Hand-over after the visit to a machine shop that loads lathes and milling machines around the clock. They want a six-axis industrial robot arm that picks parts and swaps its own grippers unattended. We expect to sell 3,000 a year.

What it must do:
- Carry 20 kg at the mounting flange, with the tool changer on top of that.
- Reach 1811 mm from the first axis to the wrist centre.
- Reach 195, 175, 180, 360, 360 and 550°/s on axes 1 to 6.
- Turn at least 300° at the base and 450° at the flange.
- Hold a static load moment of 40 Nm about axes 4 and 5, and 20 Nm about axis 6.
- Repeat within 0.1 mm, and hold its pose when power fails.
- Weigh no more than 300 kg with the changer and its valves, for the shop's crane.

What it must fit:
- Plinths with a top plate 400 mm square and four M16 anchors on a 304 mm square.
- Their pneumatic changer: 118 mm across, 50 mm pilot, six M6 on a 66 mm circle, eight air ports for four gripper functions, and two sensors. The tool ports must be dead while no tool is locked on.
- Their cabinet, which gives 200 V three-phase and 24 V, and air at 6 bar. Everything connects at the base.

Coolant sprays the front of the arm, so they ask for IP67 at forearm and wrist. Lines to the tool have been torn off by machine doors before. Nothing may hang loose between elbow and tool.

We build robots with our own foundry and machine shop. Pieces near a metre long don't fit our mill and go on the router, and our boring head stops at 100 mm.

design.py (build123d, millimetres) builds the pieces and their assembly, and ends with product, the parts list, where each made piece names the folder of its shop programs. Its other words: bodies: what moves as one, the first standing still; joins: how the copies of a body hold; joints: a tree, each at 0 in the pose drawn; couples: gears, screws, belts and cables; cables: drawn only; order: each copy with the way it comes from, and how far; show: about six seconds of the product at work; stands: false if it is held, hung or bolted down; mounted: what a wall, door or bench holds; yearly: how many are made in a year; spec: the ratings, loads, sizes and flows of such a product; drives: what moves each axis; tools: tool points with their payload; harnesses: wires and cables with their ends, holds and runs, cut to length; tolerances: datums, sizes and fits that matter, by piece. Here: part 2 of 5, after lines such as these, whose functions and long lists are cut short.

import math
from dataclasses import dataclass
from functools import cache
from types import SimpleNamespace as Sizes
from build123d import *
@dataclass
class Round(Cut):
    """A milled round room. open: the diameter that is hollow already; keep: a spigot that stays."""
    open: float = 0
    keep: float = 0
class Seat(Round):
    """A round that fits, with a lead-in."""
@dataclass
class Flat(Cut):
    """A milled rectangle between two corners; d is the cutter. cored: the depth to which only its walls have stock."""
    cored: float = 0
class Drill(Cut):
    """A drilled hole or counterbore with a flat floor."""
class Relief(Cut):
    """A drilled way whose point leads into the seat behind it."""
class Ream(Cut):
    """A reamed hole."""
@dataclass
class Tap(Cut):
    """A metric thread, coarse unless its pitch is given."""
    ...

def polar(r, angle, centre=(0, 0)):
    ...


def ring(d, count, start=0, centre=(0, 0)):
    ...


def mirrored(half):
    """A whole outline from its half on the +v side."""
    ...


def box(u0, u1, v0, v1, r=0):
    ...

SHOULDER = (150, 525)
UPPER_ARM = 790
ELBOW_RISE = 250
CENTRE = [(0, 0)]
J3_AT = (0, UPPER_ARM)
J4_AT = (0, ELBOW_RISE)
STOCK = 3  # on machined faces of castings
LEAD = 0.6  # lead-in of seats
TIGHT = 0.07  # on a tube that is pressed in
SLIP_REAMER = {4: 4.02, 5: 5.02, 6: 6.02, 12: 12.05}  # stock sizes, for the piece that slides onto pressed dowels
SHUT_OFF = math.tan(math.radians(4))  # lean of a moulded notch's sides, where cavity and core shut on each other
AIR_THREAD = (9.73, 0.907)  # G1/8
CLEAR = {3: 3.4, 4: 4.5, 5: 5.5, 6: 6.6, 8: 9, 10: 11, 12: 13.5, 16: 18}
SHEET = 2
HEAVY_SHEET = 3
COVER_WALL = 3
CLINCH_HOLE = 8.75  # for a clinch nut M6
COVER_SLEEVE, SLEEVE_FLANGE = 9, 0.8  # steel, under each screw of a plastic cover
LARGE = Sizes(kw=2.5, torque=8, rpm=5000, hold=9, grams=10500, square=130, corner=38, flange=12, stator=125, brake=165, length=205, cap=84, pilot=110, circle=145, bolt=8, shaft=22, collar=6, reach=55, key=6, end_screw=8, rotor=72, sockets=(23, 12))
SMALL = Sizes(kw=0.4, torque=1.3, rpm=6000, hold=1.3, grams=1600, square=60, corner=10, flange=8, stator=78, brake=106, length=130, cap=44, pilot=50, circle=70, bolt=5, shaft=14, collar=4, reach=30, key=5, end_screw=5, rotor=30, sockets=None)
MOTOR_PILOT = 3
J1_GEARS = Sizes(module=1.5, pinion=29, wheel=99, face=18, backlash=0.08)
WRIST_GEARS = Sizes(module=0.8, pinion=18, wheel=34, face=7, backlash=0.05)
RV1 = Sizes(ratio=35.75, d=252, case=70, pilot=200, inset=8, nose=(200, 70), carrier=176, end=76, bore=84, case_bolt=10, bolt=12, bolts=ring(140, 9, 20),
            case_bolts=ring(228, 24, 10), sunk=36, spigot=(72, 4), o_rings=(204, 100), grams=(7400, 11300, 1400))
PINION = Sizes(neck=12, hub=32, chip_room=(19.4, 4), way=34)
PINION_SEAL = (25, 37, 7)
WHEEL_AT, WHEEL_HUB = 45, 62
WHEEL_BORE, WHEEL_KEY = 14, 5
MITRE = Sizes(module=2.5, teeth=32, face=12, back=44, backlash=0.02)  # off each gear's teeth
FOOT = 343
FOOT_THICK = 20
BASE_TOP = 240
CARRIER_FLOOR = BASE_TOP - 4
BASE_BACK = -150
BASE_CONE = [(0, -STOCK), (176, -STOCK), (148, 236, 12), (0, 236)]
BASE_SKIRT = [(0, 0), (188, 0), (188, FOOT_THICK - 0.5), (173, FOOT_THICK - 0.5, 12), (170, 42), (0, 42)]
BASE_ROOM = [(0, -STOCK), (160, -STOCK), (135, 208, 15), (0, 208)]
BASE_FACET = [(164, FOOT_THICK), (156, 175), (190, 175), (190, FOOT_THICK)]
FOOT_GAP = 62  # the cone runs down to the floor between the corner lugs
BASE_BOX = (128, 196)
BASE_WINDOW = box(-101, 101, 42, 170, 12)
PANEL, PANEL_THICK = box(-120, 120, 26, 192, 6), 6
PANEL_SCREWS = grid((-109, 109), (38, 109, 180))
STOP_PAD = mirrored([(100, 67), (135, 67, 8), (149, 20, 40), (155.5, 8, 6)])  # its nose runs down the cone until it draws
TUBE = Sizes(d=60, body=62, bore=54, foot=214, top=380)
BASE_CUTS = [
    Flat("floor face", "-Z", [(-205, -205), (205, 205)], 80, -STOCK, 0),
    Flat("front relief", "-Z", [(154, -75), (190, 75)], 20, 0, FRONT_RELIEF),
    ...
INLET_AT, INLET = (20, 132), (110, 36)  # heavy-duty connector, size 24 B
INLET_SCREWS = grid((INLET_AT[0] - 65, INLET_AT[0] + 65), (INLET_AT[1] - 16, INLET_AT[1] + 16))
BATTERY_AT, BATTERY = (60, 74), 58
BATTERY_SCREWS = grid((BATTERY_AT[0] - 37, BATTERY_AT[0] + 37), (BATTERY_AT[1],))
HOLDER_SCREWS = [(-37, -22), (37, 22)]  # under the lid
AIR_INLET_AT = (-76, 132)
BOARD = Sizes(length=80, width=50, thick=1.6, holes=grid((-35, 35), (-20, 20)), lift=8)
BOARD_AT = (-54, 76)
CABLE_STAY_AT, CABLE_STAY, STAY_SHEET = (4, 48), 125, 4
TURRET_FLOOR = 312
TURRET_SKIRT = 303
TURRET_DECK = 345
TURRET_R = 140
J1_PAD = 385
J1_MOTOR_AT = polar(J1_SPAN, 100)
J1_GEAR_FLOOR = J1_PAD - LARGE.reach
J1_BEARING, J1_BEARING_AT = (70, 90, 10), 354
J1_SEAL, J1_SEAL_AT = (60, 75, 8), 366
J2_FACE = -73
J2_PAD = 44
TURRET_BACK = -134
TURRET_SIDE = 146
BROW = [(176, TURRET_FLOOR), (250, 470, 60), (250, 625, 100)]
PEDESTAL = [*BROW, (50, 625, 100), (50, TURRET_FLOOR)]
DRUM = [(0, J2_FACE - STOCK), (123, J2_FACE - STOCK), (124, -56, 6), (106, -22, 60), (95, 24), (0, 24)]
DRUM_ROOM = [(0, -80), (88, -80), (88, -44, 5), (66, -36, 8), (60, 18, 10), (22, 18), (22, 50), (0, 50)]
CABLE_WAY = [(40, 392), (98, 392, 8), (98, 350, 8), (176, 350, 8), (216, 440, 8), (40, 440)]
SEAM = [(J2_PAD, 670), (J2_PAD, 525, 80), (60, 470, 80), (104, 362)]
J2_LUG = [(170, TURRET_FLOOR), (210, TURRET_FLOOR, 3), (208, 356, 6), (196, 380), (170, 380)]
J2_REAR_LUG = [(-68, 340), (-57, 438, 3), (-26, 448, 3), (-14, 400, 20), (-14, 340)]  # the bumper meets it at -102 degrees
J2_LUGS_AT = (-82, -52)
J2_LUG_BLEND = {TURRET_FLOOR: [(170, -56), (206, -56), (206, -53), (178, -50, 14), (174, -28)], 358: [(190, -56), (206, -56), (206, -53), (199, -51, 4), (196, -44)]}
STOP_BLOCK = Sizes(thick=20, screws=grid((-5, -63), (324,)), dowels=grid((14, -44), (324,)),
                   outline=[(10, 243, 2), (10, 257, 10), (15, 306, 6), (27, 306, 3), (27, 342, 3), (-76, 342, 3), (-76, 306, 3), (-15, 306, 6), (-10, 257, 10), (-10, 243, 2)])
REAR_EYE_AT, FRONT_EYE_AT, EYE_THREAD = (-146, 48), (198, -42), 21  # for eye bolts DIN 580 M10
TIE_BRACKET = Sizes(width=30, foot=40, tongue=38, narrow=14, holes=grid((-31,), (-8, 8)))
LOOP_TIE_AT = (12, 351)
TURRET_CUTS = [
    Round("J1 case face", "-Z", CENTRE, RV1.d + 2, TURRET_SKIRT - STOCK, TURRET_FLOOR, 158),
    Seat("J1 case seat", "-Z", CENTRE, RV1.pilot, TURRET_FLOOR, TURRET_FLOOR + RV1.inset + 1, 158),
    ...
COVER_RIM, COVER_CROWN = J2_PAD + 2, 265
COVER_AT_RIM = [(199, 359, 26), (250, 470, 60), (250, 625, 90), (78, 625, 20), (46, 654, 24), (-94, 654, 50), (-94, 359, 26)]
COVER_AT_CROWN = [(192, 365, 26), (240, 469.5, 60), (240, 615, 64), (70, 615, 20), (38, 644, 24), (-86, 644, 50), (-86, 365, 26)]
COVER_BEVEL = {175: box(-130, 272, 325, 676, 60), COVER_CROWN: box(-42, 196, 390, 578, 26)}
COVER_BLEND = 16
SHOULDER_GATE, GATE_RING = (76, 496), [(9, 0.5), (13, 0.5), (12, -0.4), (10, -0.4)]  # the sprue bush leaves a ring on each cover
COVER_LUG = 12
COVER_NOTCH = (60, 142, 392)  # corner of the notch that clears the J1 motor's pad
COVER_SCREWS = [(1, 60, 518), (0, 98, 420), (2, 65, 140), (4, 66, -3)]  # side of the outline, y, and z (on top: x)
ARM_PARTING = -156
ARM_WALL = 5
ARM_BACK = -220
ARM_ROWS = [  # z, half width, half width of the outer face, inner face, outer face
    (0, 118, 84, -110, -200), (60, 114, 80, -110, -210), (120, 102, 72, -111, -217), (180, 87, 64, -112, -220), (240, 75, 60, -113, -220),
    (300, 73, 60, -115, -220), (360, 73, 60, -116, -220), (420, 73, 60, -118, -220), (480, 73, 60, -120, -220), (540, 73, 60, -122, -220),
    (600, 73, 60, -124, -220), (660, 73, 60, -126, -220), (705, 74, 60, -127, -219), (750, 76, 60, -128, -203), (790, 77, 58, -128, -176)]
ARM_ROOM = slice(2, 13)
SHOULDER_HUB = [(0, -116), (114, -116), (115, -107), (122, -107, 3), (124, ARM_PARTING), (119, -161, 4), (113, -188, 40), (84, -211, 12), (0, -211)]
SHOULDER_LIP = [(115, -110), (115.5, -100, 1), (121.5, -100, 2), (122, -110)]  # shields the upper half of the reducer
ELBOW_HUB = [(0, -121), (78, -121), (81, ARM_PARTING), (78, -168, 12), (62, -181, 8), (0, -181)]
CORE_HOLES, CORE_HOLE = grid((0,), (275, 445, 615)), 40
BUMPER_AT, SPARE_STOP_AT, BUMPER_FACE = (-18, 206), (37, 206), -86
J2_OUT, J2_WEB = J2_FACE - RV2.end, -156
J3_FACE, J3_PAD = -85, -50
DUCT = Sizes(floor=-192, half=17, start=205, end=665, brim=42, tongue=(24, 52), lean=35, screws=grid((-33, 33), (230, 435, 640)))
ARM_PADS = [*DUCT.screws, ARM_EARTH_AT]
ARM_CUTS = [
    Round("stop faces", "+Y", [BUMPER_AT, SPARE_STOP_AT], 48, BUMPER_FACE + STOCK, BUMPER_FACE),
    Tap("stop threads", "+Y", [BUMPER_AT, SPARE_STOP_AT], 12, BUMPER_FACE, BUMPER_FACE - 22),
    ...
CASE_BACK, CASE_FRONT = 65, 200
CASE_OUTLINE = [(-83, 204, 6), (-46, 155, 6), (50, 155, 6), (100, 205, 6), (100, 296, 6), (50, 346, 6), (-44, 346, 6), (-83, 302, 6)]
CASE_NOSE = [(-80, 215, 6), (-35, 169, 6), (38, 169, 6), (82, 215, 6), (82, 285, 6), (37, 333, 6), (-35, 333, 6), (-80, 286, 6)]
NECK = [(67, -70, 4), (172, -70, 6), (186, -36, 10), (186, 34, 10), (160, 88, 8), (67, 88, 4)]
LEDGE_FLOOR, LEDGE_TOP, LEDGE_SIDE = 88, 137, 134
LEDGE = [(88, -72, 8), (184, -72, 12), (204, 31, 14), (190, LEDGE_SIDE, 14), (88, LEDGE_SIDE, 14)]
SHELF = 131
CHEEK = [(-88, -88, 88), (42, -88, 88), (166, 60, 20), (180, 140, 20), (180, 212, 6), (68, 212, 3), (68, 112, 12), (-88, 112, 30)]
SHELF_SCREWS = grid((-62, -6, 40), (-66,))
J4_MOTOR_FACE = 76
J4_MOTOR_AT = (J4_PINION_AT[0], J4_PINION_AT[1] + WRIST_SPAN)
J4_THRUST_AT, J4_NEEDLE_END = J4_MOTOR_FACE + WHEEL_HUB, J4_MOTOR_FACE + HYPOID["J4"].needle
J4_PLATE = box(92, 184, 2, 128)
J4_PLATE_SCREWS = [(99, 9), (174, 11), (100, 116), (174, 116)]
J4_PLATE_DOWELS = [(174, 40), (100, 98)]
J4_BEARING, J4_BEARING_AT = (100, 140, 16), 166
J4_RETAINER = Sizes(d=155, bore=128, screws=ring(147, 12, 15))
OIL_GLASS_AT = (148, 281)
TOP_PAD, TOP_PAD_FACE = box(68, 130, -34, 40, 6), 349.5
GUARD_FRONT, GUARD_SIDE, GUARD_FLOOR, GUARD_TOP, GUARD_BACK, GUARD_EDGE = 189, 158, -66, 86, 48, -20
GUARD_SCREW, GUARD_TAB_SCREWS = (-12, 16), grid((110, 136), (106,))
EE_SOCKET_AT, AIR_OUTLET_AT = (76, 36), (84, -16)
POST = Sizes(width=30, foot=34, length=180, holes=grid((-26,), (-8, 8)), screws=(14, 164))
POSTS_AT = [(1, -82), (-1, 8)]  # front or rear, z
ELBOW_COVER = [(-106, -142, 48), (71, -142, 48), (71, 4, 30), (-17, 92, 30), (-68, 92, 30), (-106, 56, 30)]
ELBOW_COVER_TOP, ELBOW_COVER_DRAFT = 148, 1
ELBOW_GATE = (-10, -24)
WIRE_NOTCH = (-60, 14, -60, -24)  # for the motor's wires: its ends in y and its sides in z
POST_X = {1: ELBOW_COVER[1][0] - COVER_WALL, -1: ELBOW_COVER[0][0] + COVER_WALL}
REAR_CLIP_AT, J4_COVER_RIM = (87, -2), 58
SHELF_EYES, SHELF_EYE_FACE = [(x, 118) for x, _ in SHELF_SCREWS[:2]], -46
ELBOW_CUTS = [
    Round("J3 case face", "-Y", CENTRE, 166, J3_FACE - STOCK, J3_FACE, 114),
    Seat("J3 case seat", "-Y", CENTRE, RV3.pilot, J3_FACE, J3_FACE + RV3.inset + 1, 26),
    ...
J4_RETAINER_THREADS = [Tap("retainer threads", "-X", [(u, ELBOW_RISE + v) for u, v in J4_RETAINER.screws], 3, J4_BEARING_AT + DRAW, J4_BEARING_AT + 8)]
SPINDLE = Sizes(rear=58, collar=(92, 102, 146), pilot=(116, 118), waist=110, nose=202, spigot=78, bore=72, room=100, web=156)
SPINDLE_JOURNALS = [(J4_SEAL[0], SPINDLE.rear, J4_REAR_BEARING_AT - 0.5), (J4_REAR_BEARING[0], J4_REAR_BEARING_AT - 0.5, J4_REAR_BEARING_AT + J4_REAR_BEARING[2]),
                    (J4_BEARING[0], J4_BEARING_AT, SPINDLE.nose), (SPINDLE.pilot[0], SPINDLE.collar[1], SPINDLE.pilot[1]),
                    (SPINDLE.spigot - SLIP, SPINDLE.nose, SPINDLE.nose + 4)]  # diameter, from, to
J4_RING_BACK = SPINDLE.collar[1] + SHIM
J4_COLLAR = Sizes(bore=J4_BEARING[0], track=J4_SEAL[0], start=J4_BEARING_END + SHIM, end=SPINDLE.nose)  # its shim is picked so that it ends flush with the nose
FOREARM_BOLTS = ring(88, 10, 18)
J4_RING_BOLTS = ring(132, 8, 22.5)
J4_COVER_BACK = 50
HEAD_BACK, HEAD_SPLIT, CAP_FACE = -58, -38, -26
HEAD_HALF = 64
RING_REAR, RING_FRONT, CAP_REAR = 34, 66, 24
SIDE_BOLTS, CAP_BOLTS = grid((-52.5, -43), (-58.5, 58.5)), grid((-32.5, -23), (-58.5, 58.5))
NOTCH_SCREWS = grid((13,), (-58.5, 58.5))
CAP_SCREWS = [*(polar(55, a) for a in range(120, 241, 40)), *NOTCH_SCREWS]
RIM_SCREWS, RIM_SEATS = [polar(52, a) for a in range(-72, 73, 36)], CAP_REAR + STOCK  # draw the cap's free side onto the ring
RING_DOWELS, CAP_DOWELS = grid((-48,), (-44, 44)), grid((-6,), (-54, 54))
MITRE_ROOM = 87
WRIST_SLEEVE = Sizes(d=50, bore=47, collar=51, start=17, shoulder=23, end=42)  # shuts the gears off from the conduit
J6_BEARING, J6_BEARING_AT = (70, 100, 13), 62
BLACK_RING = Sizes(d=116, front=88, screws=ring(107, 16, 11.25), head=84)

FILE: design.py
HEAD_RING_CUTS = [
    Flat("rear face", "-X", [(-80, -85), (85, 85)], 40, RING_REAR - STOCK, RING_REAR),
    Round("mitre gear room", "-X", CENTRE, 94, RING_REAR, MITRE.back, 80),
    Ream("dowel holes", "-X", RING_DOWELS, SLIP_REAMER[5], RING_REAR, RING_REAR + 6.5),
    Tap("rim threads", "-X", RIM_SCREWS, 4, RING_REAR, RING_REAR + 10.5),
    Flat("front face", "+X", [(-80, -85), (85, 85)], 40, RING_FRONT + STOCK, RING_FRONT),
    Seat("J6 bearing seat", "+X", CENTRE, J6_BEARING[1], RING_FRONT, J6_BEARING_AT, 80),
    Round("bore", "+X", CENTRE, 90, J6_BEARING_AT, MITRE.back - 1, 80),
    Tap("black ring threads", "+X", BLACK_RING.screws, 3, RING_FRONT, RING_FRONT - 8),
    Drill("bolt holes", "+X", SIDE_BOLTS + CAP_BOLTS, CLEAR[5], RING_FRONT, RING_REAR - 0.5),
    Tap("oil plug thread", "+Z", [HEAD_PLUG_AT := (52, -1)], 8, HEAD_HALF, HEAD_HALF - 11),
    Drill("oil way", "+Z", [HEAD_PLUG_AT], 5, HEAD_HALF - 9, 42),
]
HEAD_CAP_CUTS = [
    Flat("side face", "-Y", [(-85, -85), (60, 85)], 40, HEAD_SPLIT - STOCK, HEAD_SPLIT),
    Round("pinion room", "-Y", CENTRE, MITRE_ROOM, HEAD_SPLIT, CAP_FACE - 3),
    Drill("screw holes", "-Y", CAP_SCREWS, CLEAR[4], HEAD_SPLIT, CAP_FACE + 1),
    Ream("dowel holes", "-Y", CAP_DOWELS, SLIP_REAMER[5], HEAD_SPLIT, HEAD_SPLIT + 6.5),
    Flat("ring face", "+X", [(-60, -85), (80, 85)], 40, RING_REAR + STOCK, RING_REAR),
    Round("gear room", "+X", CENTRE, 78, RING_REAR, 29),
    Seat("sleeve seat", "+X", CENTRE, WRIST_SLEEVE.d, 29, CAP_REAR - 1),
    Tap("ring threads", "+X", CAP_BOLTS, 5, RING_REAR, RING_REAR - 9.5),
    Drill("rim screw holes", "+X", RIM_SCREWS, CLEAR[4], RING_REAR, CAP_REAR - 1),
    Drill("counterbores", "+Y", CAP_SCREWS[:-len(NOTCH_SCREWS)], 8, CAP_FACE, CAP_FACE - 4),
    Drill("notch counterbores", "+Y", NOTCH_SCREWS, 13, -9, CAP_FACE - 4),
    Round("rim screw seats", "-X", RIM_SCREWS, 15, CAP_REAR - 1, RIM_SEATS),
]
FLANGE_HOLES = ring(60, 16)
GEAR_SCREWS, TOOL_SCREWS = FLANGE_HOLES[1::4], [p for k, p in enumerate(FLANGE_HOLES) if k % 4 != 1]
GEAR_DOWELS = FLANGE_HOLES[3::8]
TOOL_DOWEL = [polar(30, -11.25)]  # 4 H7, clocks the tool
FLANGE_REAR, FLANGE_NOSE = -34, 70
FLANGE_CUTS = [
    Drill("gear screw counterbores", "+X", GEAR_SCREWS, 7.5, 0, -17),
    Drill("gear screw holes", "+X", GEAR_SCREWS, CLEAR[4], -17, FLANGE_REAR - 0.5),
    Tap("tool threads", "+X", TOOL_SCREWS, 4, 0, -9.5),
    Ream("tool dowel hole", "+X", TOOL_DOWEL, 4, 0, -5),
    Ream("dowel holes", "-X", GEAR_DOWELS, 4, FLANGE_REAR, FLANGE_REAR + 5),
]

# ---------------------------------------------------------------- tool
SPACER = Sizes(flange=10, neck=46, bore=36, flare=(98, 120), end=86, length=148, window=(18, 84, 16))
CHANGER = Sizes(d=118, thick=29, boss=(42, 26), nose=(23, 37), pins=43, pin=(8, 28), ports=47)
CHANGER_SCREWS = [polar(33, a + half) for half in (0, 180) for a in (-43, 0, 43)]
CHANGER_PILOT, CHANGER_DOWEL = (50, 3), [polar(33, 90)]
HOSE_BUSH = Sizes(d=36.5, bore=18, length=12, bead=(39, 4.5, 7.5))  # its bead lies in a groove of the spacer
PORT_ANGLES = [a + half for half in (0, 180) for a in (-45, -15, 15, 45)]
LOCK_ANGLES = [74, 106]
FITTING = {4: Sizes(stem=8, leg=17, d=9, thread=(6, 1), way=2.5, mouth=3.2), 6: Sizes(stem=13, leg=23, d=12, thread=(6, 1), way=2.5, mouth=4.8),
           10: Sizes(stem=27, leg=26, d=18, thread=AIR_THREAD, way=5, mouth=10)}  # push-in elbows by hose
COUPLING_STEM = 14
COUPLING = [(7, 0), (7, 8), (9.5, 8), (9.5, 36), (7.5, 38), (7.5, 46), (11, 46), (11, 62), (7, 64), (7, 84), (8.5, 84), (8.5, 104)]


# ================================================================ modelling helpers
def way(side):
    return Vector(*(float(side[0] + "1") * (axis == side[1]) for axis in "XYZ"))


def spot(axis, at, level):
    place = list(at)
    place.insert("XYZ".index(axis[-1]), level)
    return Vector(*place)


def facing(side, at=(0, 0), level=0, turn=0):
    """The place whose z points to that side."""
    return Plane(spot(side, at, level), (0, 1, 0) if side[1] == "X" else (1, 0, 0), way(side)).location * Rot(0, 0, turn)


def inset(corners, by):
    """The outline moved inward, its radii with it."""
    points = [Vector(*c[:2]) for c in corners]
    hand = math.copysign(1, sum(a.cross(b).Z for a, b in zip(points, points[1:] + points[:1])))
    moved = []
    for k, p in enumerate(points):
        a, b = (p - points[k - 1]).normalized(), (points[(k + 1) % len(points)] - p).normalized()
        q = p + Vector(-a.Y - b.Y, a.X + b.X) * (hand * by / (1 + a.dot(b)))
        r = sum(corners[k][2:])
        moved.append((q.X, q.Y, r and max(r - by * math.copysign(1, hand * a.cross(b).Z), 1)))
    return moved


def sketch(points, radii):
    """A face through corners in space, each rounded by its radius."""
    ends = []
    with BuildLine(mode=Mode.PRIVATE) as rim:
        for k, (p, r) in enumerate(zip(points, radii)):
            a, b = (points[k - 1] - p).normalized(), (points[(k + 1) % len(points)] - p).normalized()
            half = math.radians(a.get_angle(b)) / 2
            ends.append((p + a * (r / math.tan(half)), p + (a + b).normalized() * (r / math.sin(half) - r), p + b * (r / math.tan(half))) if r else (p, p, p))
        edges = []
        for k, (first, middle, last) in enumerate(ends):
            if (first - ends[k - 1][2]).length > 1e-4:
                edges.append(Line(ends[k - 1][2], first).edge())
            if radii[k]:
                edges.append(ThreePointArc(first, middle, last).edge())
    return Face(Wire(edges))


def outline(axis, level, corners):
    return sketch([spot(axis, c[:2], level) for c in corners], [sum(c[2:]) for c in corners])


def pad(axis, corners, start, end, mode=Mode.ADD):
    """Extrudes an outline along an axis."""
    return extrude(outline(axis, start, corners), end - start, dir=way("+" + axis), mode=mode)


def drafted(axis, corners, *levels, mode=Mode.ADD):
    """Lofts an outline through (level, inset) pairs."""
    return loft([outline(axis, level, inset(corners, by)) for level, by in levels], ruled=True, mode=mode)


def turned(axis, profile, at=(0, 0), mode=Mode.ADD):
    """Revolves a profile about an axis through at."""
    face = sketch([spot(axis, (at[0] - c[0], at[1]), c[1]) for c in profile], [sum(c[2:]) for c in profile])
    return revolve(face, Axis(spot(axis, at, 0), way("+" + axis)), mode=mode)


def rod(axis, d, start, end, at=(0, 0), bore=0, tip=None, mode=Mode.ADD):
    return turned(axis, [(bore / 2, start), (d / 2, start), ((tip or d) / 2, end), (bore / 2, end)], at, mode)


def stepped(start, *steps):
    """The profile of a stepped shaft; each step is a diameter and the level at which it ends."""
    levels = [start, *(end for _, end in steps)]
    return [(0, start), *((d / 2, level) for k, (d, _) in enumerate(steps) for level in levels[k:k + 2]), (0, levels[-1])]


def strip(path, thick):
    """The section of a bent sheet: path is one of its faces, the metal lies on its left, bends have one thickness of radius."""
    points, near, far = [Vector(*p) for p in path], [], []
    for k, p in enumerate(points):
        a = (p - points[k - 1] if k else points[1] - p).normalized()
        b = (points[k + 1] - p).normalized() if k + 1 < len(points) else a
        q, turn = p + Vector(-a.Y - b.Y, a.X + b.X) * (thick / (1 + a.dot(b))), a.cross(b).Z
        radii = (0, 0) if abs(turn) < 1e-9 else (2 * thick, thick) if turn > 0 else (thick, 2 * thick)
        near.append((p.X, p.Y, radii[0]))
        far.append((q.X, q.Y, radii[1]))
    return near + far[::-1]


def machine(cuts):
    """Takes the features out of the part being built; threads and reamed holes go last."""
    holes = []
    for cut in cuts:
        axis, up, r = cut.side[1], float(cut.side[0] + "1"), cut.d / 2
        if isinstance(cut, Flat):
            (u0, v0), (u1, v1) = cut.at
            pad(axis, box(u0, u1, v0, v1, r + 1), cut.floor, cut.top + up, Mode.SUBTRACT)
            continue
        inner = getattr(cut, "keep", 0) / 2
        profile = [(inner, cut.top), (r, cut.top), (r, cut.floor), (inner, cut.floor)]
        if isinstance(cut, Seat) and inner:
            profile[:1] = [(inner, cut.top - up * LEAD), (inner - LEAD, cut.top)]
        elif isinstance(cut, Seat):
            profile[1:2] = [(r + LEAD, cut.top), (r, cut.top - up * LEAD)]
        elif isinstance(cut, Relief):
            profile[3] = (0, cut.floor - up * r * math.tan(math.radians(20)))
        elif isinstance(cut, (Tap, Ream)):
            d, end = pilot_hole(cut)
            holes += [turned(axis, [*profile[:3], (d / 2, cut.floor), (d / 2, end), (0, end)], at, Mode.PRIVATE) for at in cut.at]
            continue
        add([turned(axis, profile, at, Mode.PRIVATE) for at in cut.at], mode=Mode.SUBTRACT)
    if holes:
        add(holes, mode=Mode.SUBTRACT)


def pilot_hole(cut):
    """The drill under a tap or reamer, and the level it goes to."""
    under, past = (cut.pitch, 2 * cut.pitch) if isinstance(cut, Tap) else (0.25, 1)
    return round(cut.d, 1) - under, cut.floor - float(cut.side[0] + "1") * past


def creases(solid, least=10):
    """The sharp edges, each with the normals of its two faces."""
    normals = {}
    for face in solid.faces():
        for edge in face.edges():
            normals.setdefault(edge, []).append(face.normal_at(edge @ 0.5))
    return {e: pair for e, pair in normals.items() if len(pair) == 2 and pair[0].get_angle(pair[1]) > least}


def blend(part, radius, *places):
    """Rounds the runs of sharp inside edges that pass nearest to the places."""
    solid = part.part.solid()
    sharp = creases(solid, 3)
    valley = cache(lambda e: solid.is_inside(e @ 0.5 + (sharp[e][0] - sharp[e][1]).normalized() * 0.3))
    runs = [next(filter(valley, sorted(sharp, key=lambda e: e.distance_to(place)))) for place in places]
    ends = {e: set(e.vertices()) for e in sharp}
    for edge in runs:
        runs += [e for e in sharp if ends[e] & ends[edge] and e not in runs and valley(e)]
    fillet(runs, radius)


PRESSURE_ANGLE = math.radians(20)


def half_tooth(gears, pitch, r):
    """Half the angle that an involute tooth takes up at the radius r, on a wheel of that pitch radius."""
    involute = lambda a: math.tan(a) - a
    return math.degrees((math.pi * gears.module / 2 - gears.backlash) / (2 * pitch) + involute(PRESSURE_ANGLE) - involute(math.acos(min(pitch * math.cos(PRESSURE_ANGLE) / r, 1))))


def gear_face(gears, teeth):
    """An involute wheel, a tooth on +x."""
    pitch = gears.module * teeth / 2
    base, root, tip = pitch * math.cos(PRESSURE_ANGLE), pitch - 1.25 * gears.module, pitch + gears.module
    half = lambda r: half_tooth(gears, pitch, r)
    radii = (max(base, root), pitch, tip)
    with BuildLine(mode=Mode.PRIVATE) as tooth:
        for hand in (-1, 1):
            ThreePointArc(*(polar(r, hand * half(r)) for r in radii))
            if base > root:
                Line(polar(root, hand * half(root)), polar(base, hand * half(root)))
        ThreePointArc(*(polar(tip, hand * half(tip)) for hand in (-1, 0, 1)))
        ThreePointArc(*(polar(root, a) for a in (half(root), 180 / teeth, 360 / teeth - half(root))))
    return Face(Wire([edge.rotate(Axis.Z, 360 * k / teeth) for k in range(teeth) for edge in tooth.edges()]))


def keyway(shaft, key):
    """DIN 6885: the hub's slot, on +x."""
    return box(0, shaft / 2 + key * 0.4 + 0.2, -key / 2, key / 2)


# ================================================================ base and turret
@cache
def base_room():
    with BuildPart() as room:
        turned("Z", BASE_ROOM)
        pad("Z", box(BASE_BACK + 14, 146, -156, 156), -STOCK, BASE_TOP, Mode.INTERSECT)
        pad("X", BASE_WINDOW, BASE_BACK - 10, -60)
        rod("Z", TUBE.bore, 200, BASE_TOP + STOCK)
    return room.part


@cache
def base_casting():
    half, (side, high) = FOOT / 2, BASE_BOX
    with BuildPart() as lugs:
        turned("Z", BASE_SKIRT)
        pad("X", [(2 - half, -STOCK), (half - 2, -STOCK), (half - 10, BASE_TOP), (10 - half, BASE_TOP)], BASE_BACK - STOCK, BASE_FACET[0][0], Mode.INTERSECT)
        foot = mirrored([(half, half - 10, 8), (half - 10, half, 8), (10 - half, half, 8), (-half, half - 10, 8)])
        drafted("Z", foot, (-STOCK, 0), (FOOT_THICK - 2, 0.5), (FOOT_THICK, 2.5))
        drafted("Z", box(-FOOT_GAP, FOOT_GAP, -FOOT, FOOT), (-STOCK, 0), (45, -1.5), mode=Mode.SUBTRACT)
    with BuildPart() as base:
        turned("Z", BASE_CONE)
        pad("X", [(-side - 4, -STOCK), (side + 4, -STOCK), (side, high, 14), (-side, high, 14)], -200, -50)
        blend(base, 10, (BASE_BACK, 0, high))
        pad("X", box(-FOOT, FOOT, -STOCK, BASE_TOP), BASE_BACK - STOCK, BASE_FACET[0][0], Mode.INTERSECT)
        add(lugs.part)
        pad("Y", BASE_FACET, -150, 150, Mode.SUBTRACT)
        rod("Z", RV1.d + 4, 230, BASE_TOP + STOCK, tip=RV1.d + 2)
        drafted("Z", STOP_PAD, (170, 0), (BASE_TOP + STOCK, 1.5))
        blend(base, 3, (0, RV1.d / 2, 236))
        add(base_room(), mode=Mode.SUBTRACT)
    return base.part


def make_base():
    with BuildPart() as base:
        add(base_casting())
        machine(BASE_CUTS)
    return base.part


PANEL_FACE = BASE_BACK - PANEL_THICK
PANEL_THREADS = [Tap("connector threads", "-X", INLET_SCREWS + BATTERY_SCREWS + [(BATTERY_AT[0] + u, BATTERY_AT[1] - v) for u, v in HOLDER_SCREWS], 4, PANEL_FACE, BASE_BACK + 2),
                 Tap("board threads", "-X", [(BOARD_AT[0] + u, BOARD_AT[1] + v) for u, v in BOARD.holes], 3, PANEL_FACE, BASE_BACK + 2),
                 Tap("earth and stay threads", "-X", [EARTH_AT := (-76, 160), *((CABLE_STAY_AT[0] + v, CABLE_STAY_AT[1] - u) for u, v in TIE_BRACKET.holes)], 5, PANEL_FACE, BASE_BACK + 2)]


def make_connector_panel():
    with BuildPart() as panel:
        pad("X", PANEL, PANEL_FACE, BASE_BACK)
        with BuildSketch(Plane.YZ.offset(PANEL_FACE)):
            with Locations(INLET_AT):
                RectangleRounded(*INLET, 2)
            with Locations(BATTERY_AT):
                RectangleRounded(BATTERY + 1, BATTERY + 1, 4)
            with Locations(AIR_INLET_AT):
                Circle(7.2)
            with Locations(*PANEL_SCREWS):
                Circle(CLEAR[6] / 2)
        extrude(amount=PANEL_THICK, mode=Mode.SUBTRACT)
        machine(PANEL_THREADS)
    return panel.part


def bevelled(profile, *corners):
    """The profile with a lead-in at those corners."""
    out = []
    for k, p in enumerate(profile):
        sides = [Vector(*p) + (Vector(*profile[j % len(profile)]) - Vector(*p)).normalized() * LEAD for j in (k - 1, k + 1)]
        out += [(q.X, q.Y) for q in sides] if k in corners else [p]
    return out


TUBE_PROFILE = bevelled([(TUBE.bore / 2, TUBE.foot), ((TUBE.d + TIGHT) / 2, TUBE.foot), ((TUBE.d + TIGHT) / 2, CARRIER_FLOOR), (TUBE.body / 2, CARRIER_FLOOR),
                         (TUBE.body / 2, J1_SEAL_AT - 4), (TUBE.d / 2, J1_SEAL_AT - 4), (TUBE.d / 2, TUBE.top), (TUBE.bore / 2, TUBE.top)], 0, 1, 6, 7)


def make_cable_tube():
    with BuildPart() as tube:
        turned("Z", TUBE_PROFILE)
    return tube.part


def cover_screw(side, y, level):
    """A screw's place on a flat side of the shoulder cover."""
    t = (y - COVER_RIM) / (COVER_CROWN - COVER_RIM)
    rim, crown = ([spot("Y", c[:2], at) for c in corners[side:side + 2]] for corners, at in ((COVER_AT_RIM, COVER_RIM), (COVER_AT_CROWN, COVER_CROWN)))
    a, b = (p + (q - p) * t for p, q in zip(rim, crown))
    along = (level - a.X) / (b.X - a.X) if a.Z == b.Z else (level - a.Z) / (b.Z - a.Z)
    return Plane(a + (b - a) * along, b - a, (crown[0] - rim[0]).cross(b - a)).location


*COVER_THREADS, STAY_THREAD = (cover_screw(*place) * Pos(0, 0, -COVER_WALL) for place in COVER_SCREWS)


@cache
def turret_casting():
    floor, (mx, my) = TURRET_FLOOR, J1_MOTOR_AT
    with BuildPart() as wing:
        pad("Y", [*BROW[:2], (250, 520), (236, 520), (236, 473, 46), (160, floor)], J2_PAD - 2, 110)
        pad("X", [(30, 670), *SEAM, (106, floor), (30, floor)], 100, 260, Mode.INTERSECT)
    with BuildPart() as turret:
        pad("Y", PEDESTAL, J2_FACE + 2, J2_PAD - 2)
        fillet([e for e in turret.edges().group_by(Axis.Y)[0] if e.center().Z > floor + 1], 12)
        turned("Y", DRUM, SHOULDER)
        add(wing.part)
        turned("Z", [(0, TURRET_SKIRT), (TURRET_R, TURRET_SKIRT), (TURRET_R, TURRET_DECK, 6), (92, TURRET_DECK, 5), (90, J1_PAD, 8), (0, J1_PAD)])
        pad("Z", box(40, 172, 0, 104), floor, TURRET_DECK - 1)
        pad("Y", [(60, 340), (60, 448), (-66, 340)], J2_FACE + 4, -48)
        pad("Z", box(mx - 56, mx + 60, 30, 138, 16), floor, 374)
        pad("Z", box(mx - 65, mx + 65, my - 66, my + 66, 14), 373, J1_PAD + STOCK)
        pad("Y", box(84, 216, 459, 591, 14), J2_PAD - 10, J2_PAD + STOCK)
        pad("Y", box(59, 90, 520, 565, 6), J2_PAD - 10, J2_PAD + STOCK)
        for lug in (J2_LUG, J2_REAR_LUG):
            pad("Y", lug, *J2_LUGS_AT)
        loft([outline("Z", z, corners) for z, corners in J2_LUG_BLEND.items()], ruled=True)
        pad("Z", box(TURRET_BACK - STOCK, -105, -77, 20, 2), TURRET_SKIRT, TURRET_DECK - 2)  # stop pad
        drafted("Z", box(182, 215, -68, -26, 6), (590, -3), (645, 0))  # lifting boss
        drafted("Z", box(134, 166, -68, -28, 3), (615, -2), (651, 0))  # mastering pad
        pad("Z", box(REAR_EYE_AT[0] - 14, -120, REAR_EYE_AT[1] - 14, REAR_EYE_AT[1] + 14, 10), 320, TURRET_DECK + 5)
        for x in (58, mx, -66):
            pad("Z", box(x - 15, x + 15, 100, TURRET_SIDE, 3), TURRET_SKIRT, TURRET_DECK - 2)
        pad("Z", box(LOOP_TIE_AT[0] - 18, LOOP_TIE_AT[0] + 18, -TURRET_SIDE, -126, 3), TURRET_SKIRT, TURRET_DECK - 2)
        for seat in COVER_THREADS:  # lugs behind the cover
            with Locations(seat * Pos(0, -math.copysign(14, Plane(seat).y_dir.Y), -COVER_LUG / 2)):
                Box(16, 44, COVER_LUG)
        turned("Y", DRUM_ROOM, SHOULDER, Mode.SUBTRACT)
        pad("Y", CABLE_WAY, -30, 20, Mode.SUBTRACT)
        pad("Y", [(98, 440, 8), *CABLE_WAY[2:5]], 19, J2_PAD, Mode.SUBTRACT)
        turned("Z", [(0, 300), (124, 300), (124, floor - STOCK), (81, floor - STOCK), (80, J1_BEARING_AT, 4), (32, J1_BEARING_AT), (32, J1_PAD + 6), (0, J1_PAD + 6)], mode=Mode.SUBTRACT)
        blend(turret, 3, (150, -27, 633), (-128, 56, 330), (-6, -140, 325), (73, 119, 325), (150, -30, 440))
    return turret.part


def make_turret():
    with BuildPart() as turret:
        add(turret_casting())
        machine(TURRET_CUTS)
        with Locations(*COVER_THREADS):
            Cylinder(3, 2 * COVER_LUG + 2, mode=Mode.SUBTRACT)
    return turret.part


STOP_HOLES = [Drill("screw holes", "+X", STOP_BLOCK.screws, CLEAR[12], TURRET_BACK, TURRET_BACK - STOP_BLOCK.thick - 1),
              Ream("dowel holes", "+X", STOP_BLOCK.dowels, SLIP_REAMER[12], TURRET_BACK, TURRET_BACK - 12.5)]  # blind, so that the dowels can't creep out


def make_stop_block():
    with BuildPart() as block:
        pad("X", STOP_BLOCK.outline, TURRET_BACK - STOP_BLOCK.thick, TURRET_BACK)
        machine(STOP_HOLES)
    return block.part


CENTRE_GEAR_SCREWS = ring(104, 6)
CENTRE_GEAR_CUTS = [Drill("counterbores", "+Z", CENTRE_GEAR_SCREWS, 11, J1_GEARS.face, 10), Drill("screw holes", "+Z", CENTRE_GEAR_SCREWS, CLEAR[6], 10, -0.5)]


def gear_blank(gears, teeth, bore, hub, recess=0):
    """The turned profile of a spur gear; hub: its further corners from the rim inward; recess: the bore for the reducer's spigot."""
    tip, deep = gears.module * (teeth / 2 + 1), RV1.spigot[1] + 0.5
    profile = [((recess or bore) / 2, 0), (tip, 0), (tip, gears.face), *hub]
    return bevelled([*profile, (bore / 2, profile[-1][1]), *[(bore / 2, deep), (recess / 2, deep)] * bool(recess)], 0, len(profile))


J1_SHOULDER = J1_BEARING_AT - J1_GEAR_FLOOR
WHEEL_LENGTH = WHEEL_HUB - WHEEL_AT
SPUR = {  # gear pair, teeth, bore, key, hub, recess
    "centre gear": (J1_GEARS, J1_GEARS.wheel, 64, 0, [(38, J1_GEARS.face), (38, J1_SHOULDER), (35, J1_SHOULDER), (35, J1_SHOULDER + 9.4), (34.4, J1_SHOULDER + 10)], RV1.spigot[0]),
    "J1 pinion": (J1_GEARS, J1_GEARS.pinion, LARGE.shaft, LARGE.key, [(18, J1_GEARS.face), (18, LARGE.reach - LARGE.collar)], 0),
    "wrist wheel": (WRIST_GEARS, WRIST_GEARS.wheel, WHEEL_BORE, WHEEL_KEY, [(11.5, WRIST_GEARS.face), (11.5, WHEEL_LENGTH - 1), (10.5, WHEEL_LENGTH)], 0)}


def cut_teeth(gears, teeth):
    """Gives the blank being built its teeth."""
    with BuildSketch(mode=Mode.PRIVATE) as gaps:
        Circle(gears.module * (teeth + 3) / 2)
        add(gear_face(gears, teeth), mode=Mode.SUBTRACT)
    extrude(gaps.sketch, gears.face, dir=(0, 0, 1), mode=Mode.SUBTRACT)


def spur_gear(name, cuts=()):
    gears, teeth, bore, key, hub, recess = SPUR[name]
    with BuildPart() as gear:
        turned("Z", gear_blank(gears, teeth, bore, hub, recess))
        cut_teeth(gears, teeth)
        if key:
            pad("Z", keyway(bore, key), 0, hub[-1][1], Mode.SUBTRACT)
        machine(cuts)
    return gear.part


def make_centre_gear():
    return spur_gear("centre gear", CENTRE_GEAR_CUTS)


def make_j1_pinion():
    return spur_gear("J1 pinion")


# The wrist pinion's levels run from its teeth toward the motor; the shaft's end seats on the floor of its socket.
PINION_END = WHEEL_AT + WRIST_GEARS.face
PINION_SHOULDER, PINION_FLOOR, PINION_LENGTH = PINION_END - PINION.hub, PINION_END - SMALL.reach + 0.5, PINION_END - SMALL.collar - 0.5
PINION_TIP = WRIST_GEARS.module * (WRIST_GEARS.pinion + 2)


def pinion_blank(stock=0):
    hole, neck, hub, bore = CLEAR[SMALL.end_screw] / 2, PINION.neck / 2, PINION_SEAL[0] / 2 + stock, SMALL.shaft / 2 - stock
    return bevelled([(hole, 0), (PINION_TIP / 2, 0), (PINION_TIP / 2, WRIST_GEARS.face), (neck, WRIST_GEARS.face), (neck, PINION_SHOULDER), (hub - 2, PINION_SHOULDER),
                     (hub, PINION_SHOULDER + 2), (hub, PINION_LENGTH), (bore, PINION_LENGTH), (bore, PINION_FLOOR), (hole, PINION_FLOOR)], 8)


def make_wrist_pinion():
    with BuildPart() as pinion:
        turned("Z", pinion_blank())
        cut_teeth(WRIST_GEARS, WRIST_GEARS.pinion)
        rod("Z", PINION.chip_room[0], PINION_FLOOR, PINION_FLOOR + PINION.chip_room[1], mode=Mode.SUBTRACT)
        pad("Z", keyway(SMALL.shaft, SMALL.key), PINION_FLOOR + 1, PINION_LENGTH, Mode.SUBTRACT)
    return pinion.part


def make_wrist_wheel():
    return spur_gear("wrist wheel")


@cache
def shoulder_cover_body(wall=0):
    """The cover as a solid, or the room that lies a wall inside it."""
    with BuildPart() as body:
        loft([outline("Y", COVER_RIM, inset(COVER_AT_RIM, wall)), outline("Y", COVER_CROWN, inset(COVER_AT_CROWN, wall))], ruled=True)
        (low, wide), (top, narrow) = COVER_BEVEL.items()
        loft([outline("Y", 0, wide), outline("Y", low - wall, inset(wide, 0.4 * wall)), outline("Y", top - wall, inset(narrow, 0.4 * wall))], ruled=True, mode=Mode.INTERSECT)
        fillet([e for e in creases(body.part) if e.center().Y > low], COVER_BLEND - wall)
        if not wall:
            turned("Y", [(r, COVER_CROWN + y) for r, y in GATE_RING], SHOULDER_GATE, Mode.SUBTRACT)
    return body.part

@cache
def shoulder_cover_reliefs():
    """What the rim leaves open for the turret, carried on outward as the mould's parting."""
    (x, y, z), (rear, front), (low, high), back = COVER_NOTCH, (-160, 320), (300, 720), 30
    lean = (y - back) * SHUT_OFF
    seam = [(u + 2.5, *rest) for u, *rest in ((J2_PAD, high), *SEAM[1:])]
    with BuildPart() as reliefs:
        pad("Z", [(rear, back), (x + lean, back), (x, y, 8), (rear, y)], low, high)
        pad("X", [(back, low), (back, z + lean), (y, z), (y, low)], rear, front, Mode.INTERSECT)
        pad("X", [(back, high), *seam, (110, 350), (110, low), (back, low)], rear, front)
    return reliefs.part


def make_shoulder_cover():
    with BuildPart() as cover:
        add(shoulder_cover_body())
        add(shoulder_cover_reliefs(), mode=Mode.SUBTRACT)
        add(shoulder_cover_body(COVER_WALL), mode=Mode.SUBTRACT)
        with Locations(*(cover_screw(*place) for place in COVER_SCREWS)):
            Cylinder(COVER_SLEEVE / 2, 10, mode=Mode.SUBTRACT)
    return cover.part


def make_cover_stay():
    top = Plane(STAY_THREAD)
    height = lambda y: top.origin.Z - (y - top.origin.Y) * top.z_dir.Y / top.z_dir.Z
    with BuildPart() as stay:
        pad("X", strip([(78, height(78)), (J2_PAD, height(J2_PAD)), (J2_PAD, 521)], HEAVY_SHEET), -20, 82)
        pad("Y", [(81, 521, 4), (81, 568, 6), (10, 634, 3), (10, 660), (-16, 660), (-16, 626, 6), (59, 558, 6), (59, 521, 4)], 40, 80, Mode.INTERSECT)
        machine([Drill("screw holes", "+Y", STAY_SCREWS, CLEAR[6], J2_PAD + 4, J2_PAD - 1)])
        with Locations(STAY_THREAD):
            Cylinder(CLINCH_HOLE / 2, 8, mode=Mode.SUBTRACT)
    return stay.part


def tie_bracket(tongue, thick):
    b = TIE_BRACKET
    with BuildPart() as bracket:
        pad("Y", strip([(-b.foot, 0), (0, 0), (0, tongue)], thick), -b.width / 2, b.width / 2)
        for hand in (-1, 1):
            pad("X", box(hand * b.narrow / 2, hand * b.width, tongue - 22, tongue - 5, 2), -thick - 1, 1, Mode.SUBTRACT)
        machine([Drill("screw holes", "+Z", b.holes, CLEAR[5], thick, 0)])
    return bracket.part


def make_tie_bracket():
    return tie_bracket(TIE_BRACKET.tongue, HEAVY_SHEET)


def make_cable_stay():
    return tie_bracket(CABLE_STAY, STAY_SHEET)


# ================================================================ upper arm
def arm_section(z, half, back_half, inner, outer):
    right = [(half - 4, inner, 14), (half, ARM_PARTING), (back_half + 4, outer, 14)]
    return right + [(-x, *rest) for x, *rest in reversed(right)]


CABLE_CHANNEL = [(-DUCT.half, DUCT.floor, 10), (DUCT.half, DUCT.floor, 10), (DUCT.half + 3, -240), (-DUCT.half - 3, -240)]


@cache
def arm_body():
    with BuildPart() as lip:
        turned("Y", SHOULDER_LIP)
        pad("X", [(-112, -6), (-98, 4), (-98, 130), (-112, 130)], -130, 130, Mode.INTERSECT)
    with BuildPart() as arm:
        loft([outline("Z", row[0], arm_section(*row)) for row in ARM_ROWS])
        turned("Y", [(0, -100), (116, -100), (116, -120), (0, -120)], mode=Mode.SUBTRACT)
        turned("Y", SHOULDER_HUB)
        turned("Y", ELBOW_HUB, J3_AT)
        drafted("Y", box(-48, 60, 178, 234, 26), (-118, -5), (-102, 2), (-99, 5))
        for at, d in ((BUMPER_AT, 44), (SPARE_STOP_AT, 32)):
            rod("Y", d + 2, -105, BUMPER_FACE + STOCK, at, tip=d)
        drafted("Y", box(-26, 18, 676, 698, 4), (-132, -8), (-96, 0))  # lug for an optional J3 stop
        turned("Y", [(0, J2_WEB - STOCK), (73, J2_WEB - STOCK, 3), (77, -230), (0, -230)], mode=Mode.SUBTRACT)
        turned("Y", [(0, ARM_PARTING - 1), (51, ARM_PARTING - 1, 2), (55, -230), (0, -230)], J3_AT, Mode.SUBTRACT)
        add([rod("Y", 22, ARM_BACK + 3, ARM_BACK - 5, at, tip=18, mode=Mode.PRIVATE) for at in ARM_PADS])
        blend(arm, 6, (0, -127, 711), (0, -112, 175))
        blend(arm, 3, (0, -126, 669))
        add(lip.part)
        drafted("X", box(ARM_PARTING - 20, ARM_PARTING + 16, 600, 660, 14), (68, -2), (79, 8))  # mastering pad
        pad("Z", CABLE_CHANNEL, 40, UPPER_ARM - 20, Mode.SUBTRACT)
    return arm.part


@cache
def arm_room():
    with BuildPart() as room:
        loft([outline("Z", row[0], inset(arm_section(*row), ARM_WALL)) for row in ARM_ROWS[ARM_ROOM]])
        pad("Z", inset(CABLE_CHANNEL, -ARM_WALL), 0, UPPER_ARM, Mode.SUBTRACT)
        for at in CORE_HOLES:
            rod("Y", CORE_HOLE + 1, -140, -95, at, tip=CORE_HOLE - 1)
    return room.part


def make_upper_arm():
    with BuildPart() as arm:
        add(arm_body())
        add(arm_room(), mode=Mode.SUBTRACT)
        machine(ARM_CUTS)
    return arm.part


DUCT_FACE = ARM_BACK - 2
DUCT_TIES = [Pos(0, DUCT_FACE, z) * Rot(hand * DUCT.lean, 0, 0) * Pos(0, 0, hand * 42) for z, hand in ((DUCT.start - 8, -1), (DUCT.end + 8, 1))]


def make_arm_cover():
    d, (width, length) = DUCT, DUCT.tongue
    low, high = (DUCT_FACE, d.start - 8), (DUCT_FACE, d.end + 8)
    with BuildPart() as cover:
        pad("Y", box(-d.brim, d.brim, d.start, d.end, 8), DUCT_FACE - HEAVY_SHEET, DUCT_FACE)
        pad("X", strip([polar(length, -90 - d.lean, low), low, high, polar(length, 90 + d.lean, high)], HEAVY_SHEET), -width / 2, width / 2)
        with Locations(*(tie * Pos(hand * width / 2, 0, 0) for tie in DUCT_TIES for hand in (-1, 1))):
            Box(8, 10, 9, mode=Mode.SUBTRACT)  # notches for the cable ties
        machine([Drill("screw holes", "-Y", d.screws, CLEAR[6], DUCT_FACE - HEAVY_SHEET, DUCT_FACE)])
    return cover.part


# ================================================================ elbow
@cache
def elbow_casting():
    back, guard_lug = CASE_BACK - STOCK, box(166, GUARD_FRONT - SHEET, 6, 24, 3)
    with BuildPart() as elbow:
        loft([outline("X", back, CASE_OUTLINE), outline("X", 160, CASE_OUTLINE), outline("X", CASE_FRONT, CASE_NOSE)], ruled=True)
        pad("Z", NECK, 120, 225)
        drafted("Z", LEDGE, (LEDGE_FLOOR + 1, 0), (LEDGE_TOP - 10, 0), (LEDGE_TOP, 8))
        pad("Z", box(90, 186, 0, 130, 12), LEDGE_FLOOR - STOCK, LEDGE_FLOOR + 2)
        pad("Y", CHEEK, J3_FACE + 3, J3_PAD - 2)
        rod("Y", 162, J3_FACE - STOCK, J3_FACE + 4)
        rod("Y", 132, J3_PAD - 3, J3_PAD + STOCK)
        for side, z in POSTS_AT:
            x = POST_X[side] + side * POST.holes[0][0]
            pad("Y", box(x - 10, x + 10, z - 17, z + 22, 6), J3_PAD - 17, J3_PAD + STOCK)
        for at in SHELF_SCREWS:
            rod("Z", 26, 90, SHELF + STOCK, at)
        loft([outline("Y", J3_PAD - 4, [(84, -8, 3), (106, -8, 3), (162, 60, 3), (110, 60, 3)]), outline("Y", GUARD_EDGE - 2, guard_lug)], ruled=True)
        pad("Y", guard_lug, GUARD_EDGE - 2, -4)
        rod("Y", 38, 80, 106, OIL_GLASS_AT, tip=34)
        drafted("Y", box(108, 128, 218, 290, 8), (90, -1), (104, 0))
        drafted("Y", box(68, 106, 162, 228, 6), (70, -1), (106, 1))
        drafted("Y", box(136, 162, 128, 270, 8), (70, -2), (98, 0), (104, 6))
        drafted("Z", TOP_PAD, (TOP_PAD_FACE - 5, 0), (TOP_PAD_FACE, 1.5))
        turned("X", [(0, 50), (75, 50), (75, 163), (67, 163), (67, 179), (58.4, 179), (58.4, 196), (54.5, 196), (54.5, 210), (0, 210)], J4_AT, Mode.SUBTRACT)
        turned("Y", [(0, -95), (59, -95), (58, -71), (15, -71), (15, -40), (0, -40)], mode=Mode.SUBTRACT)
        drafted("Z", box(104, 156, 12, 67, 10), (80, 0), (J4_THRUST_AT - 4, 2), mode=Mode.SUBTRACT)
        drafted("Z", box(96, 162, -56, -8, 12), (80, 0), (163, 2), mode=Mode.SUBTRACT)  # cored out
        drafted("Z", box(108, 148, 80, 116, 10), (80, 0), (127, 2), mode=Mode.SUBTRACT)
        drafted("X", box(-28, 14, 140, 164, 8), (205, -2), (170, 3), mode=Mode.SUBTRACT)
        blend(elbow, 6, (130, -54, 163), (130, 114, 127), (170, 0, 143))
        blend(elbow, 2, (-81, -82, 0), (-66, -52, 0), (108, 100, 254))
        rod("Y", 26, LEDGE_SIDE - 2, LEDGE_SIDE + 2, J4_PLUG_AT, tip=22)
        for at in SHELF_EYES:
            rod("Y", 20, -60, SHELF_EYE_FACE, at, tip=18)
    return elbow.part


def make_elbow_housing():
    with BuildPart() as elbow:
        add(elbow_casting())
        machine(ELBOW_CUTS + J4_RETAINER_THREADS)
    return elbow.part


@cache
def elbow_cover_body(wall=0):
    lean = lambda y: wall + (y - J3_PAD) * math.tan(math.radians(ELBOW_COVER_DRAFT))
    with BuildPart() as body:
        drafted("Y", ELBOW_COVER, *((y, lean(y)) for y in (J3_PAD + 1 - wall, ELBOW_COVER_TOP - wall)))
        fillet(body.edges().group_by(Axis.Y)[-1], 18 - wall)
        if not wall:
            turned("Y", [(r, ELBOW_COVER_TOP + y) for r, y in GATE_RING], ELBOW_GATE, Mode.SUBTRACT)
    return body.part


@cache
def elbow_cover_reliefs():
    """The notch in the rim, carried on outward as the mould's parting."""
    mouth, end, low, high = WIRE_NOTCH
    lean = (end - mouth) * SHUT_OFF
    with BuildPart() as notch:
        pad("X", [(mouth, low - lean), (end, low, 8), (end, high, 8), (mouth, high + lean)], 60, 130)
    return notch.part


POST_PLACES = [facing("+Y", (POST_X[side], z), J3_PAD, 90 - 90 * side) for side, z in POSTS_AT]
POST_THREADS = [Rot(0, -ELBOW_COVER_DRAFT, 0) * facing("+X", (0, z)) for z in POST.screws]
ELBOW_COVER_SCREWS = [post * thread * Pos(0, 0, COVER_WALL) for post in POST_PLACES for thread in POST_THREADS]


def make_elbow_cover():
    with BuildPart() as cover:
        add(elbow_cover_body())
        add(elbow_cover_body(COVER_WALL), mode=Mode.SUBTRACT)
        add(elbow_cover_reliefs(), mode=Mode.SUBTRACT)
        with Locations(*ELBOW_COVER_SCREWS):
            Cylinder(COVER_SLEEVE / 2, 10, mode=Mode.SUBTRACT)
    return cover.part


def make_cover_post():
    with BuildPart() as post:
        pad("Y", strip([(-POST.foot, 0), (0, 0), polar(POST.length, 90 + ELBOW_COVER_DRAFT)], HEAVY_SHEET), -POST.width / 2, POST.width / 2)
        machine([Drill("screw holes", "+Z", POST.holes, CLEAR[5], HEAVY_SHEET, 0)])
        with Locations(*POST_THREADS):
            Cylinder(CLINCH_HOLE / 2, 8, mode=Mode.SUBTRACT)
    return post.part


GUARD_TAB = Sizes(root=28, side=30, length=44, lean=50)


def make_elbow_guard():
    front, side, tab = GUARD_FRONT, GUARD_SIDE, GUARD_TAB
    with BuildPart() as guard:
        pad("Z", strip([(front, tab.side + 4), (front, side), (GUARD_BACK, side)], SHEET), GUARD_FLOOR + 6, GUARD_TOP - 6)
        pad("Y", strip([(76, GUARD_FLOOR), (front, GUARD_FLOOR), (front, tab.root - 6)], SHEET), GUARD_EDGE, side - 6)
        pad("Y", strip([(front, 0), (front, tab.root), polar(tab.length, 90 - tab.lean, (front, tab.root))], SHEET), GUARD_EDGE, tab.side)
        pad("X", box(tab.side + 4, side - 6, 0, GUARD_TOP - 2, 2), front - SHEET, front)
        pad("Y", box(GUARD_BACK, front - 6, GUARD_FLOOR, 0, 2), side - SHEET, side)
        pad("X", strip([(side, 0), (side, GUARD_TOP + 4), (LEDGE_SIDE + SHEET, GUARD_TOP + 4), (LEDGE_SIDE + SHEET, 114)], SHEET), 102, 144)
        with Locations(Pos(front, 5, tab.root) * Rot(0, tab.lean, 0) * Pos(0, 0, 14)):
            Box(10, 30, 4, mode=Mode.SUBTRACT)
        with Locations(*(Pos(front, y, tab.root) * Rot(0, tab.lean, 0) * Pos(0, 0, tab.length) * Rot(45, 0, 0) for y in (GUARD_EDGE, tab.side))):
            Box(10, 12, 12, mode=Mode.SUBTRACT)
        machine([Drill("front screw hole", "+X", [GUARD_SCREW], CLEAR[5], front, front - SHEET),
                 Drill("tab screw holes", "+Y", GUARD_TAB_SCREWS, CLEAR[6], LEDGE_SIDE + SHEET, LEDGE_SIDE),
                 Drill("signal socket hole", "+Y", [EE_SOCKET_AT], 20.4, side, side - SHEET),
                 Drill("holes for a flanged socket", "+Y", ring(44, 4, 45, EE_SOCKET_AT), CLEAR[3], side, side - SHEET),
                 Drill("air union hole", "+Y", [AIR_OUTLET_AT], 14.4, side, side - SHEET)])
    return guard.part


J4_MOTOR_SCREWS, J4_MOTOR_SCREWS_AT = ring(SMALL.circle, 4, 45, J4_MOTOR_AT), LEDGE_FLOOR - 5.5
J4_PLATE_CUTS = [
    Seat("motor seat", "-Z", [J4_MOTOR_AT], SMALL.pilot, J4_MOTOR_FACE, J4_MOTOR_FACE + MOTOR_PILOT + 0.5),
    Round("pinion way", "-Z", [J4_MOTOR_AT], PINION.way, J4_MOTOR_FACE + MOTOR_PILOT + 0.5, LEDGE_FLOOR + 0.5),
    Ream("dowel holes", "-Z", J4_PLATE_DOWELS, SLIP_REAMER[6], J4_MOTOR_FACE, LEDGE_FLOOR + 0.5),
    Drill("motor screw holes", "-Z", J4_MOTOR_SCREWS, CLEAR[5], J4_MOTOR_FACE, LEDGE_FLOOR + 0.5),
    Drill("screw holes", "-Z", J4_PLATE_SCREWS, CLEAR[6], J4_MOTOR_FACE, LEDGE_FLOOR + 0.5),
    Seat("seal seat", "+Z", [J4_MOTOR_AT], PINION_SEAL[1], LEDGE_FLOOR, LEDGE_FLOOR - PINION_SEAL[2], PINION.way),
    Drill("motor screw counterbores", "+Z", J4_MOTOR_SCREWS, 9, LEDGE_FLOOR, J4_MOTOR_SCREWS_AT),
]


def make_j4_motor_plate():
    with BuildPart() as plate:
        pad("Z", J4_PLATE, J4_MOTOR_FACE, LEDGE_FLOOR)
        machine(J4_PLATE_CUTS)
    return plate.part


def spindle_profile(stock=0):
    """The rear seal's track is a step under the bearing's seat, so the bearing passes over it; stock is left for grinding."""
    s, (c0, c1, collar), (pilot, pilot_end) = SPINDLE, SPINDLE.collar, SPINDLE.pilot
    track, tail, nose, seat, spigot = (d / 2 + stock for d, *_ in SPINDLE_JOURNALS)
    _, step, rear = SPINDLE_JOURNALS[1]
    bore, end = s.bore / 2, SPINDLE_JOURNALS[-1][2]
    mouth = [(bore, s.web + 6), (bore + 0.7, s.web + 2), (bore + 2.5, s.web)]  # flared for the wires
    return bevelled([(s.room / 2, s.rear), (track, s.rear), (track, step), (tail, step), (tail, rear), (pilot / 2, rear),
                     (pilot / 2, c0), (collar / 2, c0), (collar / 2, c1), (seat, c1), (seat, pilot_end),
                     (s.waist / 2, pilot_end), (s.waist / 2, J4_BEARING_AT), (nose, J4_BEARING_AT), (nose, s.nose), (spigot, s.nose), (spigot, end), (bore, end),
                     *mouth, (s.room / 2, s.web)], 0, 1, 3, 10, 14, 16, 17)


SPINDLE_CUTS = [Drill("forearm bolt holes", "+X", FOREARM_BOLTS, CLEAR[6], SPINDLE.nose, SPINDLE.web - 1),
                Drill("ring gear screw holes", "-X", J4_RING_BOLTS, CLEAR[5], SPINDLE.collar[0], SPINDLE.collar[1] + 1)]


def make_j4_spindle():
    with BuildPart() as spindle:
        turned("X", spindle_profile())
        machine(SPINDLE_CUTS)
    return spindle.part


def make_j4_ring_shim():  # sets the depth of the J4 mesh
    with BuildPart() as shim_ring:
        rod("X", SPINDLE.collar[2], SPINDLE.collar[1], J4_RING_BACK, bore=SPINDLE.pilot[0] + 1)
        machine([Drill("screw holes", "+X", J4_RING_BOLTS, CLEAR[5], J4_RING_BACK, SPINDLE.collar[1])])
    return shim_ring.part


def collar_profile(c, stock=0):
    bore, track = (c.bore - TIGHT) / 2, c.track / 2 + stock
    return bevelled([(bore, c.start), (track, c.start), (track, c.end), (bore, c.end)], 0 if c is J4_COLLAR else 3, 1)


def make_j4_collar():  # holds the bearing's inner ring, backed by the forearm, and is the front seal's track
    with BuildPart() as collar:
        turned("X", collar_profile(J4_COLLAR))
    return collar.part


def retainer(sizes):
    with BuildPart() as plate:
        with BuildSketch():
            Circle(sizes.d / 2)
            Circle(sizes.bore / 2, mode=Mode.SUBTRACT)
            with Locations(*sizes.screws):
                Circle(CLEAR[3] / 2, mode=Mode.SUBTRACT)
        extrude(amount=HEAVY_SHEET)
    return plate.part


def make_j4_retainer():
    return retainer(J4_RETAINER)


@cache
def j4_cover_casting():
    with BuildPart() as cover:
        drafted("X", [(y, z - ELBOW_RISE, r) for y, z, r in CASE_OUTLINE], (CASE_BACK + STOCK, 0), (J4_COVER_RIM, 0.5))
        turned("X", [(0, J4_COVER_BACK - STOCK), (66, J4_COVER_BACK - STOCK), (74, 59), (81, 64), (80, 85 + STOCK), (0, 85 + STOCK)])
        turned("X", [(0, 40), (48, 40), (49, 62), (56, 63), (57, 72), (66, 72), (67, 90), (0, 90)], mode=Mode.SUBTRACT)
    return cover.part
